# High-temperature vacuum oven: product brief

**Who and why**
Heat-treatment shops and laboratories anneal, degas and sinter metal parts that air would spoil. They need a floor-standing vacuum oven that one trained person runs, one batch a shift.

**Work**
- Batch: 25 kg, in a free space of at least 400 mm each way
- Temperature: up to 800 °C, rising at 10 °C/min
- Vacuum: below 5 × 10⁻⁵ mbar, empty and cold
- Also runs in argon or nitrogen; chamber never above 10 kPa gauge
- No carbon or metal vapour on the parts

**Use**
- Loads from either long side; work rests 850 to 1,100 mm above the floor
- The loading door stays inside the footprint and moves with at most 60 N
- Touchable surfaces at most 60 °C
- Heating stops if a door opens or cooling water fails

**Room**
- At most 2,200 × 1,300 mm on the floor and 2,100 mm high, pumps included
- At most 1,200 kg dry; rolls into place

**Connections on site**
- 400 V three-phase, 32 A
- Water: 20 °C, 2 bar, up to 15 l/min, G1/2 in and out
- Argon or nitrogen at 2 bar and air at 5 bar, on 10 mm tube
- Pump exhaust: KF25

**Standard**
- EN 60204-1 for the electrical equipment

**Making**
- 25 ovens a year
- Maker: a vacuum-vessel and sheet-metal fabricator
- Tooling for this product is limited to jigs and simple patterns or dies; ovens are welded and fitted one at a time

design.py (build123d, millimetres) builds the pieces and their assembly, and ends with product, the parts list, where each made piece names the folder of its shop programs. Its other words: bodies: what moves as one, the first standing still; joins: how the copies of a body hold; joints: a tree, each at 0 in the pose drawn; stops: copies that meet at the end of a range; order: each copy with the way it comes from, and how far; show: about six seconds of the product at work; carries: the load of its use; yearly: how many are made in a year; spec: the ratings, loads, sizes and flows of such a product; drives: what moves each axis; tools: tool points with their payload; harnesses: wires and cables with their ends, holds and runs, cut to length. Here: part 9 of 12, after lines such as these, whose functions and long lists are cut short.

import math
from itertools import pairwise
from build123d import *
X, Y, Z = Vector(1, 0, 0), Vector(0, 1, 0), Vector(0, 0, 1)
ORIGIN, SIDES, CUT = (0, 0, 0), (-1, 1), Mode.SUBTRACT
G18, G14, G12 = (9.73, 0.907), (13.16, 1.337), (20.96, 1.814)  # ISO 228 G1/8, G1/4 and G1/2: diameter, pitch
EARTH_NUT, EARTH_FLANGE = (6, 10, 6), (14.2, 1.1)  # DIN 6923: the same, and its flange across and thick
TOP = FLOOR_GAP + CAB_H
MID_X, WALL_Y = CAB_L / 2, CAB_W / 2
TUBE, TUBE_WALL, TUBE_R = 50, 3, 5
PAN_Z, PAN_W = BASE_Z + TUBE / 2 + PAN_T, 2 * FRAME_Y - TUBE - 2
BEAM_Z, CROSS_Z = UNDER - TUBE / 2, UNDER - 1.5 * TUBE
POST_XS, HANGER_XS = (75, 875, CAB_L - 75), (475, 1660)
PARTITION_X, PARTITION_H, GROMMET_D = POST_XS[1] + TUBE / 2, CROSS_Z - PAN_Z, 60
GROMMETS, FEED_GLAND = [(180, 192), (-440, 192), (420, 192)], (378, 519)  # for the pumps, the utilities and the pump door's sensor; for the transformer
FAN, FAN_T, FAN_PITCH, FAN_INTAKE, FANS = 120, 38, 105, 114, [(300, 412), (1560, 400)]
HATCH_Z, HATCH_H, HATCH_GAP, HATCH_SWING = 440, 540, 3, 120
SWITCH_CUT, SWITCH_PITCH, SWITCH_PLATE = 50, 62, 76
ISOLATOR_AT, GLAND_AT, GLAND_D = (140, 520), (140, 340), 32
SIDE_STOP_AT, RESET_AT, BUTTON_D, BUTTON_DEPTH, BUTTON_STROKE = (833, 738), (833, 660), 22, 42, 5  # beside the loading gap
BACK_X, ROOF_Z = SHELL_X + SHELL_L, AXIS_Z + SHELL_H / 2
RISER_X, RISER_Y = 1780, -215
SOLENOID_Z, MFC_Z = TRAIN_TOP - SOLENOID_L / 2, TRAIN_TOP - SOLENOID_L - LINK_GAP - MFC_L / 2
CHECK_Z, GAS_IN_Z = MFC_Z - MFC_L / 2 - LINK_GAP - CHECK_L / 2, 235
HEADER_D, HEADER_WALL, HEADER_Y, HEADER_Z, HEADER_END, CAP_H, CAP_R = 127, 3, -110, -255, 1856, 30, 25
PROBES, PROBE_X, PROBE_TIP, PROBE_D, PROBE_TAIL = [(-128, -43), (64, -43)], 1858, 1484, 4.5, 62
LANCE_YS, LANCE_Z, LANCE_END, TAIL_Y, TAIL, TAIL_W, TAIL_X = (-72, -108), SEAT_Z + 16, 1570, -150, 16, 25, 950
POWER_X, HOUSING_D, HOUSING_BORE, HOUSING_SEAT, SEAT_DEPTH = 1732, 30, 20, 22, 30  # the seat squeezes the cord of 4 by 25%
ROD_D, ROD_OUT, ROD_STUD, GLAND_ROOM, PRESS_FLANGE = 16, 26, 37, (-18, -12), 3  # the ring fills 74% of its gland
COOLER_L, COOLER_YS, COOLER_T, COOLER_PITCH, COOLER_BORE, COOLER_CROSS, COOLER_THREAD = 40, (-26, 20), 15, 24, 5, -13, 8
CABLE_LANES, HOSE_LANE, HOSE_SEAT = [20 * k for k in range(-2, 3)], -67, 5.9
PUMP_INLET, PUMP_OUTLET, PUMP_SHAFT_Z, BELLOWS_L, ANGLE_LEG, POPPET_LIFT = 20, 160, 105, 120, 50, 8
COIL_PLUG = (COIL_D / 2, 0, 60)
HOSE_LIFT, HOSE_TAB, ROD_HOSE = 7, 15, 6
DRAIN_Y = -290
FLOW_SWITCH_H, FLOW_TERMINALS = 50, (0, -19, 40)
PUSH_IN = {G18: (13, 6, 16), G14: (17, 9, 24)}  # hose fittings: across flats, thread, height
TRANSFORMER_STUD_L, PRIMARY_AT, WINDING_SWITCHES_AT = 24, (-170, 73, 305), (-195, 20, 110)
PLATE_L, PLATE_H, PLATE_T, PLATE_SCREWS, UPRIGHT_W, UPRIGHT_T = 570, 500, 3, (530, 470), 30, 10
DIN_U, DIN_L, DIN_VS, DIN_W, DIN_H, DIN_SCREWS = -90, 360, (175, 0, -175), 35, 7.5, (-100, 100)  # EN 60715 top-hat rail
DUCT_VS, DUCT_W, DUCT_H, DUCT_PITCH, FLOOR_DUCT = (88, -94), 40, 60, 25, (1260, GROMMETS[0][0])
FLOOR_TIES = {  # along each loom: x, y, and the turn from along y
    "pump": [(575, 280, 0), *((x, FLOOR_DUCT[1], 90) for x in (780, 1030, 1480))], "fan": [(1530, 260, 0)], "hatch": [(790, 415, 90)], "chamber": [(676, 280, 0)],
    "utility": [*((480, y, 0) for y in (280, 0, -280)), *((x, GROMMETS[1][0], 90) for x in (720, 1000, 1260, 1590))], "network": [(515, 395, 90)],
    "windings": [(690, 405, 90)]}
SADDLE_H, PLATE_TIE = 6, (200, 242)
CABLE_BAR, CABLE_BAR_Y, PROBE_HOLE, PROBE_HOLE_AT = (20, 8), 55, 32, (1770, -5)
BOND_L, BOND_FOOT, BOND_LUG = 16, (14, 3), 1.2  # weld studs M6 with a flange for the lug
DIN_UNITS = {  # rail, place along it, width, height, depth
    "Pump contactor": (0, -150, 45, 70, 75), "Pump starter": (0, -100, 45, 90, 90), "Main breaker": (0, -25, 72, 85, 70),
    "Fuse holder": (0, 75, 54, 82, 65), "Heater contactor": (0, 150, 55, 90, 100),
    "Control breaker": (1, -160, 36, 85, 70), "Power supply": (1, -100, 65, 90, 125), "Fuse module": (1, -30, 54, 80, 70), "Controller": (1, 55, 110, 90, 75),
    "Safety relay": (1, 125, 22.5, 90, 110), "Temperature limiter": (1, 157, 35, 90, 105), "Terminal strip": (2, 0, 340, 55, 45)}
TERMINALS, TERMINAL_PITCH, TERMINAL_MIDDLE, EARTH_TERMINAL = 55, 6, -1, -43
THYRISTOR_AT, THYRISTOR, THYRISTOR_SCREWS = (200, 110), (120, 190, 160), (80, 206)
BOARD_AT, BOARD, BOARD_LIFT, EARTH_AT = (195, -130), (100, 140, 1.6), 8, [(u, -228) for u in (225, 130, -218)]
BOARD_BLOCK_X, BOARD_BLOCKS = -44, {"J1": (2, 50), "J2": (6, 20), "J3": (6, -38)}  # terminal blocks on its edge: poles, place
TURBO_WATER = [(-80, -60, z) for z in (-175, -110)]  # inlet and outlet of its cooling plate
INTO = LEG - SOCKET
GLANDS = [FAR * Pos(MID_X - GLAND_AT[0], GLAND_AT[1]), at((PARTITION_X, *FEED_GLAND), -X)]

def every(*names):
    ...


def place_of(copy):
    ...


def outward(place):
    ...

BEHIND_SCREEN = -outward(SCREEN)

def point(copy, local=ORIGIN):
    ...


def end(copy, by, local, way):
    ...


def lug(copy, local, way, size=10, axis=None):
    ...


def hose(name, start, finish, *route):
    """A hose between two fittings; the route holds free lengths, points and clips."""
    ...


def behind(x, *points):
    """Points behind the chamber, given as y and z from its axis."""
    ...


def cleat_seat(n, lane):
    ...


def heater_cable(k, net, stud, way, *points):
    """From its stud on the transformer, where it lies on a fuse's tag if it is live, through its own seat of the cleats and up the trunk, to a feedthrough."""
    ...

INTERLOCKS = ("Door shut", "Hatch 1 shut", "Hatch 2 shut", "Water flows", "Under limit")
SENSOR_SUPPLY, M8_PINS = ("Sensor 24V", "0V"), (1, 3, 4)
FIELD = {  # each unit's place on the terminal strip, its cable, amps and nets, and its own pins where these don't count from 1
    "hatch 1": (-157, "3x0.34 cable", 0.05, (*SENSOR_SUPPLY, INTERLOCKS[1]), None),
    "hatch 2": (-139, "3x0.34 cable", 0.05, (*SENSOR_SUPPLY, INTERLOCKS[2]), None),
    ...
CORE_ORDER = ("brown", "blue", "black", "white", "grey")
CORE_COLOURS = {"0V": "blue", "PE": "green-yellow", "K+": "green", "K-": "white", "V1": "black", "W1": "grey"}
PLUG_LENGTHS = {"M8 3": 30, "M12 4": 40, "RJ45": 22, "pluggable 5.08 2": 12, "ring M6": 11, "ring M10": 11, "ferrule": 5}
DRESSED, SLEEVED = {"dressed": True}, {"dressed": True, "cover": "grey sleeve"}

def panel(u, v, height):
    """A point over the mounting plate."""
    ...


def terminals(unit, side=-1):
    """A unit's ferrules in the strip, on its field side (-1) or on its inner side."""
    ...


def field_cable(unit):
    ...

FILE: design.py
def harness(name, ends, holds, *routes, after="Gland nut-1", **conductors):
    """A route lists ends, holds and the points between them, perhaps with words on how it is laid. Each free length is measured along its points."""
    def spot(stop):
        if not isinstance(stop, str):
            return Vector(stop)
        if stop in holds:
            return Vector(holds[stop]["at"])
        if stop in BOARD_BLOCKS:
            return Vector(panel(BOARD_AT[0] - BOARD[0] / 2 - 4, BOARD_AT[1] + BOARD_BLOCKS[stop][1], BOARD_LIFT + 6))
        return Vector(ends[stop]["at"]) + Vector(ends[stop].get("out", ORIGIN)) * PLUG_LENGTHS.get(ends[stop]["by"], 0)

    def length(stops):
        legs = [b - a for a, b in pairwise(map(spot, stops))]
        rounding = sum(0.35 * min(a.length / 2, b.length / 2, 30) * (a.get_angle(b) / 90) ** 2 for a, b in pairwise(legs))
        return round(1.01 * sum(leg.length for leg in legs) - rounding + (1 if rounding else -0.5))

    def measured(stops):
        named = [k for k, stop in enumerate(stops) if isinstance(stop, str)]
        return [*(item for a, b in pairwise(named) for item in (stops[a], length(stops[a:b + 1]), *map(list, stops[a + 1:b]))), stops[-1]]

    runs = [{"via": measured(route[0]), **route[1]} if isinstance(route, tuple) else measured(route) for route in routes]
    return {"name": name, "after": after, "ends": ends, "holds": holds, "runs": runs, **conductors}


def saddle_tie(copy, bundle):
    return {"tie": copy, "at": list(point(copy, (0, 0, SADDLE_H + bundle / 2))), "along": list(place_of(copy).y_axis.direction)}


def floor_ties(name, bundle):
    return {f"{name} tie {k}": {"tie": "Floor pan-1", "at": [x, y, PAN_Z + bundle / 2], "along": list(Y.rotate(Axis.Z, angle))}
        for k, (x, y, angle) in enumerate(FLOOR_TIES[name], 1)}


def coil_plug(copy):
    return end(copy, "M8 3", COIL_PLUG, place_of(copy).x_axis.direction)


# Free length at the terminal strip, and the way on from the last tie to the unit
LOOM_BRANCHES = {
    "roughing": (128, 640, [1660, 255, 520], [1740, 258, 590]), "motor": (116, 275), "turbo": (112, 510), "foreline": (116, 455), "gate": (122, 585),
    "fan": (128, 118, "fan tie 1", 88)}
PUMP_LOOM = {
    "name": "Pump loom", "after": "Fan screw-8",
    "ends": {
        **{f"{name} terminals": terminals(name) for name in LOOM_BRANCHES},
        "motor": {**end("Backing pump-1", "screw", (-100, -80, PUMP_SHAFT_Z), -X), "row": list(Y), "pitch": 4},
        "turbo": end("Turbo pump-1", "M12 power 4", (-105, 0, -160), -X), "foreline": coil_plug("Foreline valve-1"), "roughing": coil_plug("Roughing valve-1"),
        "gate": end("Gate valve-1", "M8 3", (-50, 330, -15), -Z), "fan": end("Fan-2", "lead", (-30, -FAN / 2, 30), -Y)},
    "holds": {**floor_ties("pump", 20), **floor_ties("fan", 6),
              **{name: {"at": [FLOOR_DUCT[0] + s * (DIN_L / 2 - 30), FLOOR_DUCT[1], PAN_Z + 18], "along": list(X)} for name, s in (("duct in", -1), ("duct out", 1))}},
    "runs": [
        *([f"{name} terminals", tail, "pump tie 1"] for name, (tail, *_) in LOOM_BRANCHES.items()),
        {"via": ["pump tie 1", 260, "pump tie 2", 257, [PARTITION_X, *GROMMETS[0]], "pump tie 3", 81, "duct in"], "cover": "ties"},
        {"via": ["duct in", 300, "duct out"], "in": "Wire duct-3"}, {"via": ["duct out", 71, "pump tie 4"], "cover": "ties"},
        *(["pump tie 4", *way, name] for name, (_, *way) in LOOM_BRANCHES.items())],
    "cables": [field_cable(name) for name in LOOM_BRANCHES]}


def loom(name, units, holds, *routes, ends=None, cables=(), **wires):
    """Cables from the field side of the strip to their units."""
    both = {**{f"{unit} terminals": terminals(unit) for unit in units}, **units, **(ends or {})}
    return harness(name, both, holds, *routes, cables=[*map(field_cable, units), *cables], **wires)


def drop(unit, hold):
    """From the strip down and under the mounting plate to a tie on the floor."""
    x, y, _ = terminals(unit)["at"]
    return [f"{unit} terminals", (x, y, PAN_Z + 12), hold]


def bar_tie(copy, along, side=1, bundle=16):
    """A tie round a cable bar, with the loom on the bar's one side or on its other."""
    lift = CABLE_BAR[1] / 2 + side * (CABLE_BAR[1] + bundle + 2) / 2
    return {"tie": copy, "at": list(point(copy, (along, 0, lift))), "along": list(place_of(copy).x_axis.direction)}


def sensor_lead(copy):
    return end(copy, "lead", (0, 0, -50), -outward(place_of(copy)))


FAN_LEAD = loom("Fan lead", {"bay fan": end("Fan-1", "lead", (FAN / 2, -40, 30), X)}, {}, ["bay fan terminals", (456, 368, PAN_Z + 25), "bay fan"])
HATCH_UNITS = {"hatch 1": sensor_lead("Door sensor-2"), "hatch 2": sensor_lead("Door sensor-3"),
               "windings": {**end("Transformer-1", "screw", WINDING_SWITCHES_AT, -X), "row": list(Y), "pitch": 6}}
HATCH_LOOM = loom(
    "Service door and winding switches", HATCH_UNITS, {**floor_ties("hatch", 11), **floor_ties("windings", 6)},
    drop("hatch 1", "hatch tie 1"), drop("hatch 2", "hatch tie 1"), [*drop("windings", "windings tie 1"), "hatch tie 1"],
    ["hatch tie 1", (850, 418, 168), (850, 430, 260), (788, 430, 485), "hatch 1"],
    ["hatch tie 1", (PARTITION_X, *GROMMETS[2]), (962, 420, 200), (962, 420, 395), "hatch 2"],
    ["hatch tie 1", (PARTITION_X, 408, 185), (965, 385, 205), (1010, 350, 265), "windings"])
CHAMBER_UNITS = {
    "control probe": end("Thermocouple-1", "lead", (0, 0, PROBE_TAIL), X), "limit probe": end("Thermocouple-2", "lead", (0, 0, PROBE_TAIL), X),
    "gauge": end("Vacuum sensor-1", "M8 3", (0, 0, 100), X), "turbo control": end("Turbo pump-1", "M8 3", (-105, 0, -120), -X), "door": sensor_lead("Door sensor-1")}
CHAMBER_LOOM = loom(
    "Chamber loom", CHAMBER_UNITS,
    {**floor_ties("chamber", 13), "riser foot": bar_tie("Cable riser-1", 150, -1), "riser head": bar_tie("Cable riser-1", 480, -1),
     "bar front": bar_tie("Cable bar-1", 90), "bar middle": bar_tie("Cable bar-1", 380), "bar back": bar_tie("Cable bar-1", 670),
     "probe tube": {"tie": "Probe tube-2", "at": list(point("Probe tube-2", (-15, 0, 150))), "along": list(X)}},
    *(drop(unit, "chamber tie 1") for unit in CHAMBER_UNITS),
    (["chamber tie 1", (690, 200, 170), (780, 100, 190), (822, 62, 240), "riser foot", "riser head", (822, CABLE_BAR_Y, 797), "bar front", "bar middle", "bar back"],
        {"cover": "ties"}),
    ["bar back", (1585, 36, 785), (1595, 30, 725), (1590, -60, 660), (1570, HEADER_Y, 502), "turbo control"],
    ["bar back", (1692, 42, 790), (1695, TAIL_Y, BEAM_Z), "door"],
    (["bar back", (1700, CABLE_BAR_Y, 780), (*PROBE_HOLE_AT, 775), (*PROBE_HOLE_AT, 900), (1760, 20, 1167), "probe tube"], {"cover": "braid"}),
    ["probe tube", (1870, 20, 1130), (1950, -40, 1122), (1955, PROBES[0][0], 1165), "control probe"],
    ["probe tube", (1870, 15, 1175), (1955, 5, 1175), (1955, PROBES[1][0], 1167), "limit probe"],
    ["probe tube", (1870, 20, 1150), (1935, 30, 1150), (1935, 55, 1085), "gauge"])
UTILITY_UNITS = {
    "gas": end("Gas valve-1", "M8 3", (0, -60, 0), -Y), "screen": {**end("Touch panel-1", "pluggable 5.08 2", (60, -90, -42), BEHIND_SCREEN), "row": list(X)},
    "gas flow": end("Flow controller-1", "M12 4", (-14, -80, 20), -X), "water": {"by": "strip", "at": [1700, -490, 365], "along": list(X)},
    "stop": {**end("Stop switch-1", "screw", (0, 0, -45), -X), "row": list(Y), "pitch": 6}}
FLOW_ENDS = {f"flow {k}": {**end(copy, "screw", FLOW_TERMINALS, Z), "row": list(X), "pitch": 6} for k, copy in enumerate(every("Flow switch"), 1)}
FLOW_CHAIN = {SENSOR_SUPPLY[0]: ("water.1", "flow 1.1"), "Rod flow": ("flow 1.2", "flow 2.1"), "Door flow": ("flow 2.2", "flow 3.1"), INTERLOCKS[3]: ("flow 3.2", "water.2")}
UTILITY_LOOM = loom(
    "Utility loom", UTILITY_UNITS,
    {**floor_ties("utility", 17), **floor_ties("network", 6), "riser foot": bar_tie("Cable riser-2", 90, -1), "riser head": bar_tie("Cable riser-2", 360, -1, 8),
     "flow fork": {"at": [1735, -468, 365], "along": list(X)}},
    *(drop(unit, "utility tie 1") for unit in UTILITY_UNITS), ["controller", (580, 395, PAN_Z + 8), "network tie 1", (475, 392, PAN_Z + 4), "utility tie 1"],
    (["utility tie 1", "utility tie 2", "utility tie 3", (510, -415, PAN_Z + 9), "utility tie 4", (PARTITION_X, *GROMMETS[1]), "utility tie 5", "utility tie 6",
      "utility tie 7", (1626, -446, PAN_Z + 10), (1662, -462, PAN_Z + 38), "riser foot"], {"cover": "ties"}),
    ["utility tie 6", (1322, -440, 170), (1322, -440, 510), "screen"], ["utility tie 6", (1310, -430, 190), (1372, -420, 300), (1372, -420, 505), "network"],
    ["riser head", (1685, -460, SOLENOID_Z), (1700, -350, SOLENOID_Z), (RISER_X, -345, SOLENOID_Z), "gas"], ["riser foot", (1670, -460, 330), (1660, -295, 478), "gas flow"],
    ["riser foot", (1674, -470, 310), (1680, -490, 350), "water"], ["riser foot", "riser head", (1690, -440, 660), (1770, -400, 690), "stop"],
    (["water", "flow fork"], DRESSED), *((["flow fork", (*each["at"][:2], 360), name], DRESSED) for name, each in FLOW_ENDS.items()),
    ends={**FLOW_ENDS, "controller": {**end("Controller-1", "RJ45", (-40, -22, 64), -Z), "row": list(X)},
          "network": {**end("Touch panel-1", "RJ45", (110, -90, -42), BEHIND_SCREEN), "row": list(X)}},
    cables=[{"kind": "Cat6 patch cable", "d": 5.5, "from": "controller", "to": "network"}],
    wires=[[net, a, b, "0.34 mm2 brown", 0.05] for net, (a, b) in FLOW_CHAIN.items()])

# ---------------------------------------------------------------- on the mounting plate
PHASES, HEATER_AMPS, MAINS_AMPS, POWER_WIRE, EARTH_WIRE = (1, 2, 3), (21, 16, 16), (23, 18, 20), "10 mm2 flex black", "6 mm2 flex green-yellow"


def row(unit, along, side, pitch, tier=20):
    """Ferrules in neighbouring terminals on a unit's upper (1) or lower (-1) side."""
    return {**end(f"{unit}-1", "ferrule", (along, side * DIN_UNITS[unit][3] / 2, tier), Z * side), "row": list(X), "pitch": pitch}


def thyristor_row(along, side, pitch):
    return {**end("Thyristor unit-1", "ferrule", (along, side * THYRISTOR[1] / 2, 90), Z * side), "row": list(X), "pitch": pitch}


def isolator_row(side):
    return {**end("Isolator-1", "ferrule", (0, side * (SWITCH_CUT - 1) / 2, -55), Z * side), "row": list(X), "pitch": 11}


def three_phases(net, start, finish, size, amps):
    return [[f"{net}{k}", f"{start}.{k}", f"{finish}.{k}", size, amps[k - 1]] for k in PHASES]


def chain(net, size, amps, *pins):
    return [[net, a, b, size, amps] for a, b in pairwise(pins)]


def link(name, start, finish, rise, wires):
    """Wires that are bent by hand in a U between two rows of terminals that face the same way."""
    z = start["at"][2] + rise
    return harness(name, {"a": start, "b": finish}, {}, (["a", *((*each["at"][:2], z) for each in (start, finish)), "b"], DRESSED), wires=wires)


def in_duct(k, v, height, forks):
    """Holds and routes in a duct. Each fork lies at its place along the rail and gathers its ends, each through the nearest slot."""
    laid, names = {"in": f"Wire duct-{k}", "dressed": True}, [f"fork {k}{chr(97 + n)}" for n in range(len(forks))]
    holds = {name: {"at": list(panel(DIN_U + along, v, height)), "along": list(X)} for name, along in zip(names, forks)}
    middle = point(f"Wire duct-{k}").X
    branches = [([key, (middle + DUCT_PITCH * round((each["at"][0] - middle) / DUCT_PITCH), *holds[name]["at"][1:]), name], laid)
                for name, ends in zip(names, forks.values()) for key, each in ends.items()]
    return {key: each for ends in forks.values() for key, each in ends.items()}, holds, [*branches, *[(names, laid)] * (len(names) > 1)]


def strap(name, start, finish, *points, after="Gland nut-1"):
    return harness(name, {"a": start, "b": finish}, {}, ["a", *points, "b"], wires=chain("PE", EARTH_WIRE, 0, "a.1", "b.1"), after=after)


def bond(k, way):
    return lug(f"Bonding stud-{k}", (0, 0, BOND_FOOT[1]), way, 6)


def plate_earth(k, way):
    return lug(f"Earth stud-{k}", (0, 0, -PLATE_T - EARTH_NUT[2]), way, 6, Y)


def gland(k):
    return {"by": f"Mains gland-{k}", "at": list(point(f"Mains gland-{k}", (0, 0, 16))), "along": list(outward(GLANDS[k - 1]))}


GLAND_X, GLAND_Z = GLAND_AT
MAINS_CABLE = harness(
    "Mains cable",
    {"supply": {"by": "open", "at": [GLAND_X, WALL_Y + 90, GLAND_Z], "out": list(-Y)}, "jacket": {"by": "strip", "at": [GLAND_X, WALL_Y - 50, GLAND_Z], "along": list(Y)},
     "isolator": isolator_row(-1), "earth": plate_earth(1, -X)},
    {"gland": gland(1)}, ["supply", "gland", "jacket"], (["jacket", (GLAND_X, 440, GLAND_Z), (GLAND_X, 440, 400), (GLAND_X, 480, 440), "isolator"], SLEEVED),
    (["jacket", (GLAND_X, 420, GLAND_Z), (170, 360, 212), (240, 340, 212), "earth"], DRESSED),
    cables=[{"kind": "5x6 cable", "d": 16, "from": "supply", "to": "jacket", "cores": [
        [net, str(k), str(k), colour, amps] for k, (net, colour, amps) in enumerate(zip(
            ("L1", "L2", "L3", "N", "PE"), ("brown", "black", "grey", "blue", "green-yellow"), (*MAINS_AMPS, 2.5, 0)), 1)]}],
    wires=[*three_phases("L", "jacket", "isolator", "6 mm2 black", MAINS_AMPS), ["N", "jacket.4", "isolator.4", "6 mm2 blue", 2.5],
        ["PE", "jacket.5", "earth.1", EARTH_WIRE, 0]])
LINK_TIE, LINK_Z = saddle_tie("Tie mount-1", 16), CROSS_Z - TUBE / 2 - 12
POWER_LINKS = [
    harness("Isolator link", {"a": isolator_row(1), "b": row("Main breaker", 0, 1, 18)}, {"plate": LINK_TIE},
            (["a", (ISOLATOR_AT[0], 480, 630), (ISOLATOR_AT[0], *LINK_TIE["at"][1:]), "plate", (345, *LINK_TIE["at"][1:]), (410, 390, LINK_Z), (575, 390, LINK_Z),
                (615, 350, LINK_Z), "b"], SLEEVED),
            wires=[*three_phases("1L", "a", "b", POWER_WIRE, MAINS_AMPS), ["1N", "a.4", "b.4", "6 mm2 flex blue", 2.5]]),
    link("Fuse link", row("Fuse holder", 0, 1, 18), row("Heater contactor", 0, 1, 16), 40, three_phases("3L", "a", "b", POWER_WIRE, HEATER_AMPS)),
    link("Starter link", row("Pump starter", 0, 1, 12), row("Pump contactor", 0, 1, 10), 35, three_phases("6L", "a", "b", "1.5 mm2 black", [1.5] * 3))]
POWER_ENDS, POWER_HOLDS, POWER_ROUTES = in_duct(1, DUCT_VS[0] - 6, 18, {
    -60: {"control": row("Control breaker", 10, 1, 12), "starter": row("Pump starter", 0, -1, 12)},
    25: {"main": row("Main breaker", 0, -1, 18), "fuses": row("Fuse holder", 0, -1, 18)}})
POWER_WIRING = harness("Mains distribution", POWER_ENDS, POWER_HOLDS, *POWER_ROUTES, wires=[
    *three_phases("2L", "main", "fuses", POWER_WIRE, MAINS_AMPS), *three_phases("2L", "fuses", "starter", "6 mm2 flex black", (1.5, 1.5, 4)),
    ["2L3", "starter.3", "control.1", "6 mm2 flex black", 2.5], ["2N", "main.4", "control.2", "6 mm2 flex blue", 2.5]])
FEED_V = FEED_GLAND[1] - HATCH_Z
THYRISTOR_FEED = harness(
    "Thyristor feed", {"a": row("Heater contactor", 0, -1, 16), "b": thyristor_row(0, 1, 20)}, {},
    (["a", panel(60, FEED_V, 28), panel(115, FEED_V + 2, 28), panel(115, 250, 90), panel(THYRISTOR_AT[0], 250, 90), "b"], DRESSED),
    wires=three_phases("4L", "a", "b", POWER_WIRE, HEATER_AMPS))
TRANSFORMER_FEED = harness(
    "Transformer feed", {"a": thyristor_row(-20, -1, 20), "b": {**end("Transformer-1", "ferrule", PRIMARY_AT, -X), "row": list(Y), "pitch": 16}},
    {**{name: {"at": list(panel(DIN_U + s * (DIN_L / 2 - 10), FEED_V, 48)), "along": list(X)} for name, s in (("duct in", 1), ("duct out", -1))}, "gland": gland(2)},
    (["a", panel(180, -30, 90), panel(120, -30, 48), panel(120, FEED_V, 48), "duct in"], SLEEVED), (["duct in", "duct out"], {"in": "Wire duct-1"}),
    (["duct out", "gland", (945, *FEED_GLAND), tuple(point("Transformer-1", PRIMARY_AT) - X * 60), "b"], SLEEVED), wires=three_phases("5L", "a", "b", POWER_WIRE, HEATER_AMPS))
SUPPLY_LINKS = [
    link("Supply input", row("Control breaker", 10, -1, 12), row("Power supply", 0, -1, 8), -45,
        [["7L", "a.1", "b.1", "1.5 mm2 black", 2.5], ["7N", "a.2", "b.2", "1.5 mm2 blue", 2.5]]),
    link("Supply output", row("Power supply", 0, 1, 8), row("Fuse module", 5, 1, 8), 36,
        [["+24V", "a.1", "b.1", "4 mm2 flex red", 13], ["0V", "a.2", "b.2", "4 mm2 flex blue", 13]])]
EARTH_STRAPS = [
    strap("Strip earth", plate_earth(3, -X), row("Terminal strip", EARTH_TERMINAL, -1, TERMINAL_PITCH), panel(DIN_U + EARTH_TERMINAL, -243, 22)),
    strap("Frame earth", plate_earth(2, X), bond(1, -Y), (405, 340, 212), (400, 390, 165)),
    strap("Transformer earth", bond(2, X), end("Transformer-1", "screw", (-180, 0, 40), -X), (1040, 330, 165), (1050, 330, 197)),
    strap("Electrical door earth", bond(3, Y), bond(5, -Z), (205, 470, 175), (310, 460, 230), (270, 510, 270), after="@Electrical door"),
    strap("Pump door earth", bond(4, Y), bond(6, -Z), (1655, 470, 175), (1555, 460, 230), (1600, 510, 270), after="@Pump door"),
    strap("Chamber earth", bond(7, -X), bond(8, -Z), (BACK_X + 12, 70, TOP + 20))]

# The fuse module's four ways, and their 0 V: pins in turn from unit to unit. In the strip, the bridges take 0 V and the sensors' 24 V on to the other terminals
DC_WAYS = [
    ("Turbo supply", "2.5 mm2 red", 7.5, "fuses.1", "pump coil.3"), ("Turbo 24V", "2.5 mm2 red", 7.5, "pump coil.4", "turbo.1"),
    ("Screen 24V", "0.75 mm2 red", 2, "fuses.3", "fan.1", "screen.1", "bay fan.1"), ("Sensor 24V", "0.5 mm2 red", 1, "fuses.7", "gauge.1"),
    ("0V", "2.5 mm2 blue", 11.5, "fuses.2", "turbo.2"),
    ("Control 24V", "0.5 mm2 red", 2.5, "fuses.5", "outputs.1", "limiter.1", "contacts.4", "relay.1", "J1.1", "thyristor.1"),
    ("0V", "0.5 mm2 blue", 2.5, "fuses.6", "outputs.2", "limiter.2", "relay.2", "J1.2", "thyristor.2", "heater coil.2"),
    ("0V", "0.5 mm2 blue", 0.4, "fuses.4", "pump coil.2")]
# Each signal, from pin to pin. The heater's coil is fed through the controller, the safety relay and the board's five relays in series
SIGNALS = {
    "Safe 24V": ("contacts.1", "outputs.3", "inputs.7"), "Heat on": ("outputs.4", "contacts.2"), "Heat safe": ("contacts.3", "J2.6"),
    "Heater coil": ("J3.6", "thyristor.4", "heater coil.1"),
    "Stop 1A": ("relay.3", "stop.1"), "Stop 1B": ("stop.2", "side stop.1"), "Stop 1C": ("side stop.2", "relay.4"),
    "Stop 2A": ("relay.5", "stop.3"), "Stop 2B": ("stop.4", "side stop.3"), "Stop 2C": ("side stop.4", "relay.6"),
    "Reset feed": ("reset loop.1", "heater coil.3"), "Heater dropped": ("heater coil.4", "pump coil.5"), "Both dropped": ("pump coil.6", "reset.1"),
    "Reset": ("reset.2", "reset loop.2"),
    "Pump on": ("outputs.5", "starter.1"), "Pump coil": ("pump coil.1", "starter.2", "inputs.8"),
    "Gate 24V": ("outputs.6", "gate.1"), "Foreline 24V": ("outputs.7", "foreline.1"), "Gas 24V": ("outputs.8", "gas.1"),
    "Turbo start": ("outputs.9", "turbo control.1"), "Roughing 24V": ("outputs.10", "roughing.1"), "Turbo at speed": ("turbo control.3", "inputs.6"),
    "Limiter closed": ("limiter.3", "windings.1"),
    **{net: (pin, f"J2.{k}") for k, (net, pin) in enumerate(zip(INTERLOCKS, ("door.3", "hatch 1.3", "hatch 2.3", "water.2", "windings.2")), 1)}}
# The thermocouples keep their own alloys up to the instruments, and the analogue signals are screened: kind, ends, and each core's net and pins
PANEL_CABLES = [
    ("2x0.22 type K cable", "control probe", "analogue", {"Control K+": (1, 1), "Control K-": (2, 2)}),
    ("2x0.22 type K cable", "limit probe", "limiter", {"Limit K+": (1, 4), "Limit K-": (2, 5)}),
    ("1x0.14 screened cable", "gauge", "analogue", {"Pressure": (3, 3)}), ("1x0.14 screened cable", "analogue", "thyristor", {"Power set": (6, 3)}),
    ("2x0.14 screened cable", "analogue", "gas flow", {"Gas set": (4, 3), "Gas flow": (5, 4)}),
    ("5x0.25 cable", "J3", "inputs", {f"{net} state": (k, k) for k, net in enumerate(INTERLOCKS, 1)}),
    # The pump's 400 V shares the duct with the 24 V wires, and so has a sheath of its own
    ("3x0.75 cable", "pump", "motor", {net: (k, k) for k, net in zip(PHASES, FIELD["motor"][3])}, FIELD["motor"][2])]


def panel_cable(kind, start, finish, pins, amps=0.05):
    cores = [[net, str(a), str(b), CORE_COLOURS.get(net[-2:], colour), amps * (" K" not in net)] for (net, (a, b)), colour in zip(pins.items(), CORE_ORDER)]
    return {"kind": kind, "from": start, "to": finish, "cores": cores}


def inner_terminals(*units):
    return {unit: terminals(unit, 1) for unit in units}


CONTROL_ENDS, CONTROL_HOLDS, CONTROL_ROUTES = in_duct(2, DUCT_VS[1], 30, {
    -178: inner_terminals("hatch 1", "hatch 2"), -75: inner_terminals("control probe", "limit probe", "door"),
    -50: {**inner_terminals("turbo control", "motor"), "fuses": row("Fuse module", 5, -1, 5), "supply earth": row("Power supply", 25, -1, 8)},
    -22: {**inner_terminals("gauge"), "analogue": row("Controller", -30, -1, 3.5), "strip earth": row("Terminal strip", EARTH_TERMINAL, 1, TERMINAL_PITCH)},
    5: inner_terminals("windings", "roughing", "turbo", "foreline"),
    30: {**inner_terminals("gate", "fan"), "outputs": row("Controller", 0, -1, 3.5)},
    58: {**inner_terminals("gas", "screen", "gas flow"), "inputs": row("Controller", 42, -1, 3.5)},
    112: {**inner_terminals("stop"), "limiter": row("Temperature limiter", -7, -1, 5)},
    168: {**inner_terminals("water", "bay fan"), "relay": row("Safety relay", 0, -1, 3.5), "contacts": row("Safety relay", 0, -1, 5, 36),
          "reset loop": row("Safety relay", 0, -1, 5, 46)}})
CONTROL_WIRING = harness(
    "Control wiring",
    {**CONTROL_ENDS, **{ref: {"board": "Interlock board-1", "ref": ref} for ref in BOARD_BLOCKS}, "thyristor": thyristor_row(40, -1, 5),
     "heater coil": {**end("Heater contactor-1", "ferrule", (27.5, -20, 60), -X), "row": list(Z), "pitch": 8},
     "pump": row("Pump contactor", 0, -1, 10), "pump coil": {**end("Pump contactor-1", "ferrule", (-22.5, 0, 25), X), "row": list(Z), "pitch": 8},
     "starter": {**end("Pump starter-1", "ferrule", (0, 0, DIN_UNITS["Pump starter"][4]), Y), "row": list(X), "pitch": 8},
     **{name: {**end(copy, "screw", (0, 0, -BUTTON_DEPTH), -Y), "row": list(X), "pitch": 5} for name, copy in (("side stop", "Side stop switch-1"), ("reset", "Reset switch-1"))}},
    {**CONTROL_HOLDS, "left": {"at": list(panel(-310, 20, 20)), "along": list(Z)}, "right": {"at": list(panel(124, -52, 24)), "along": list(Z)},
     "buttons": {"at": list(panel(-333, 150, 90)), "along": list(Y)}},
    *CONTROL_ROUTES,
    (["fork 2a", panel(-292, DUCT_VS[1], 28), panel(-310, DUCT_VS[1] + 18, 25), "left"], DRESSED), (["left", panel(-310, DIN_VS[0], 25), "pump coil"], DRESSED),
    (["left", panel(-310, 113, 22), panel(-240, 113, 27), "pump"], DRESSED),
    (["left", panel(-333, 60, 18), panel(-333, 150, 18), "buttons"], SLEEVED), (["buttons", panel(-333, 150, 125), panel(-190, DIN_VS[0], 125), "starter"], DRESSED),
    *((["buttons", panel(-333, 150, 125), panel(-333, z - HATCH_Z, 125), name], SLEEVED) for name, (_, z) in (("side stop", SIDE_STOP_AT), ("reset", RESET_AT))),
    *((["fork 2i", panel(118, DUCT_VS[1], 25), panel(114, BOARD_AT[1] + BOARD_BLOCKS[ref][1], 15), ref], DRESSED) for ref in ("J1", "J2")),
    (["fork 2i", panel(100, DUCT_VS[1], 28), panel(116, DUCT_VS[1] - 18, 25), panel(114, BOARD_AT[1] + BOARD_BLOCKS["J3"][1], 15), "J3"], DRESSED),
    (["fork 2i", panel(106, DUCT_VS[1], 30), panel(124, DUCT_VS[1] + 18, 27), "right"], DRESSED),
    (["right", panel(124, -22, 22), panel(240, -25, 20), panel(240, -25, 90), "thyristor"], DRESSED),
    (["right", panel(116, 20, 12), panel(112, 110, 12), panel(105, 155, 67), "heater coil"], DRESSED),
    wires=[*(wire for way in DC_WAYS for wire in chain(*way)), ["PE", "supply earth.1", "motor.4", "1.5 mm2 green-yellow", 0],
           ["0V>PE", "fuses.8", "strip earth.1", "2.5 mm2 green-yellow", 0],
           *(wire for net, pins in SIGNALS.items() for wire in chain(net, "0.34 mm2 violet", 1.5 if net == "Safe 24V" else 0.4, *pins))],
    cables=[panel_cable(*cable) for cable in PANEL_CABLES])

# ---------------------------------------------------------------- water for the power rods
# 1 l/min through the turbo pump's cooling plate and then the five coolers in turn, with hose as the insulator between them
HOSE_X, HOSE_TIE_YS = POWER_X + ROD_OUT + COOLER_T / 2, (-290, 70)


def cooler_port(k):
    return end(f"Cooler fitting-{k}", "fitting", (0, 0, PUSH_IN[G18][2]), outward(place_of(f"Cooler fitting-{k}")))


def rod_hose(start, finish):
    return {"kind": "PU hose 6x4", "d": ROD_HOSE, "from": start, "to": finish}


def cooler_link(k, start, finish, *route, **holds):
    return harness(f"Cooler link {k}", {"a": cooler_port(start), "b": cooler_port(finish)}, holds, ["a", *route, "b"], after="Hanger screw-2", cables=[rod_hose("a", "b")])

ROD_HOSES = [
    harness("Turbo water hose", {"a": end("Rod valve-1", "fitting", (0, 0, 50), Z), "b": end("Turbo pump-1", "fitting", TURBO_WATER[0], -Y)}, {},
            ["a", (1825, -365, 420), (1725, -335, 445), (1688, -260, 447), "b"], after="Hanger screw-2", cables=[rod_hose("a", "b")]),
    harness("Rod water hoses",
            {"supply": end("Turbo pump-1", "fitting", TURBO_WATER[1], -Y), "return": end("Rod fitting-1", "fitting", (0, 0, 24), Z), "first": cooler_port(1),
                "last": cooler_port(4)},
            {f"hanger {k}": {"tie": "Hanger-2", "at": [HANGER_XS[1] + TUBE / 2 + 7, y, CROSS_Z + 8], "along": list(Y)} for k, y in enumerate(HOSE_TIE_YS, 1)},
            ["supply", (1688, -250, 520), (1692, -340, 620), (1694, -350, 735), "hanger 1"],
            ["return", (1826, -440, 480), (1725, -405, 640), (1696, -365, 748), "hanger 1"],
            ["hanger 1", "hanger 2"], ["hanger 2", (1710, 190, 755), (1755, 226, 805), *behind(HOSE_X, (228, -262)), "first"],
            ["hanger 2", (1712, 160, 755), (1750, 188, 805), *behind(HOSE_X - 16, (189, -290), (189, -225)), *behind(HOSE_X, (188, -174)), "last"],
            after="Hanger screw-2", cables=[rod_hose("supply", "first"), rod_hose("last", "return")]),
    cooler_link(1, 2, 7, *behind(HOSE_X, (222, -235)), *behind(HOSE_X - 16, (216, -180), (216, -135)), *behind(HOSE_X, (222, -40), (224, 166))),
    cooler_link(2, 8, 6, *behind(HOSE_X, (227, 196), (227, 258))),
    cooler_link(3, 5, 10, *behind(HOSE_X, (-104, 236), (-104, 192))),
    cooler_link(4, 9, 3, *behind(HOSE_X, (60, 172), (122, 160), (132, 110)), "cleat", *behind(HOSE_X, (142, -90), (165, -146)), cleat=cleat_seat(2, HOSE_LANE))]
HARNESSES = [
    hose("Door supply hose", end("Branch valve-1", "fitting", (0, 0, 50), Z), end("Water elbow-1", "fitting", (0, 0, INTO), -Z), 466, "Hose clip-5", 1010,
        [1400, -200, 500]),
    hose("Door return hose", end("Hose fitting-1", "fitting", (0, 0, 24), Z), end("Water elbow-2", "fitting", (0, 0, INTO), -Z), 456, "Hose clip-6", 1010,
        [1380, -280, 520]),
    hose("Jacket supply hose", end("Branch valve-2", "fitting", (0, 0, 50), Z), end("Water union-1", "fitting", (0, 0, -INTO), -Z),
         470, [1660, -385, 400], "Hose clip-1", 280, "Hose clip-2", 1040, [1450, 90, 175], [1150, 85, 250]),
    hose("Jacket return hose", end("Hose fitting-2", "fitting", (0, 0, 24), Z), end("Water union-2", "fitting", (0, 0, -INTO), -Z),
         480, [1680, -430, 410], "Hose clip-3", 385, "Hose clip-4", 695, [1630, 280, 400]),
    hose("Air hose", end("Bulkhead-2", "fitting", (0, 0, -INTO), -X), end("Gate valve-1", "fitting", (-46, 360, 0), Y), 275),
    hose("Relief drain", end("Water relief-1", "fitting", (0, 0, 62), -X), end("Bulkhead-3", "fitting", (0, 0, -INTO), -X), 345, [1600, -330, 243], [1700, DRAIN_Y, GAS_IN_Z]),
    *ROD_HOSES,
    heater_cable(1, "U", 0, -Z), heater_cable(2, "V", 4, -Z), heater_cable(3, "N", 3, Y, (224, 184), (160, 242)), heater_cable(4, "WA", 1, -Z),
    heater_cable(5, "WB", 2, Y, (205, 175), (160, 216), (100, 214), (-60, 180)), PUMP_LOOM, FAN_LEAD, HATCH_LOOM, CHAMBER_LOOM, UTILITY_LOOM,
    MAINS_CABLE, *POWER_LINKS, POWER_WIRING, THYRISTOR_FEED, TRANSFORMER_FEED, *SUPPLY_LINKS, CONTROL_WIRING, *EARTH_STRAPS]
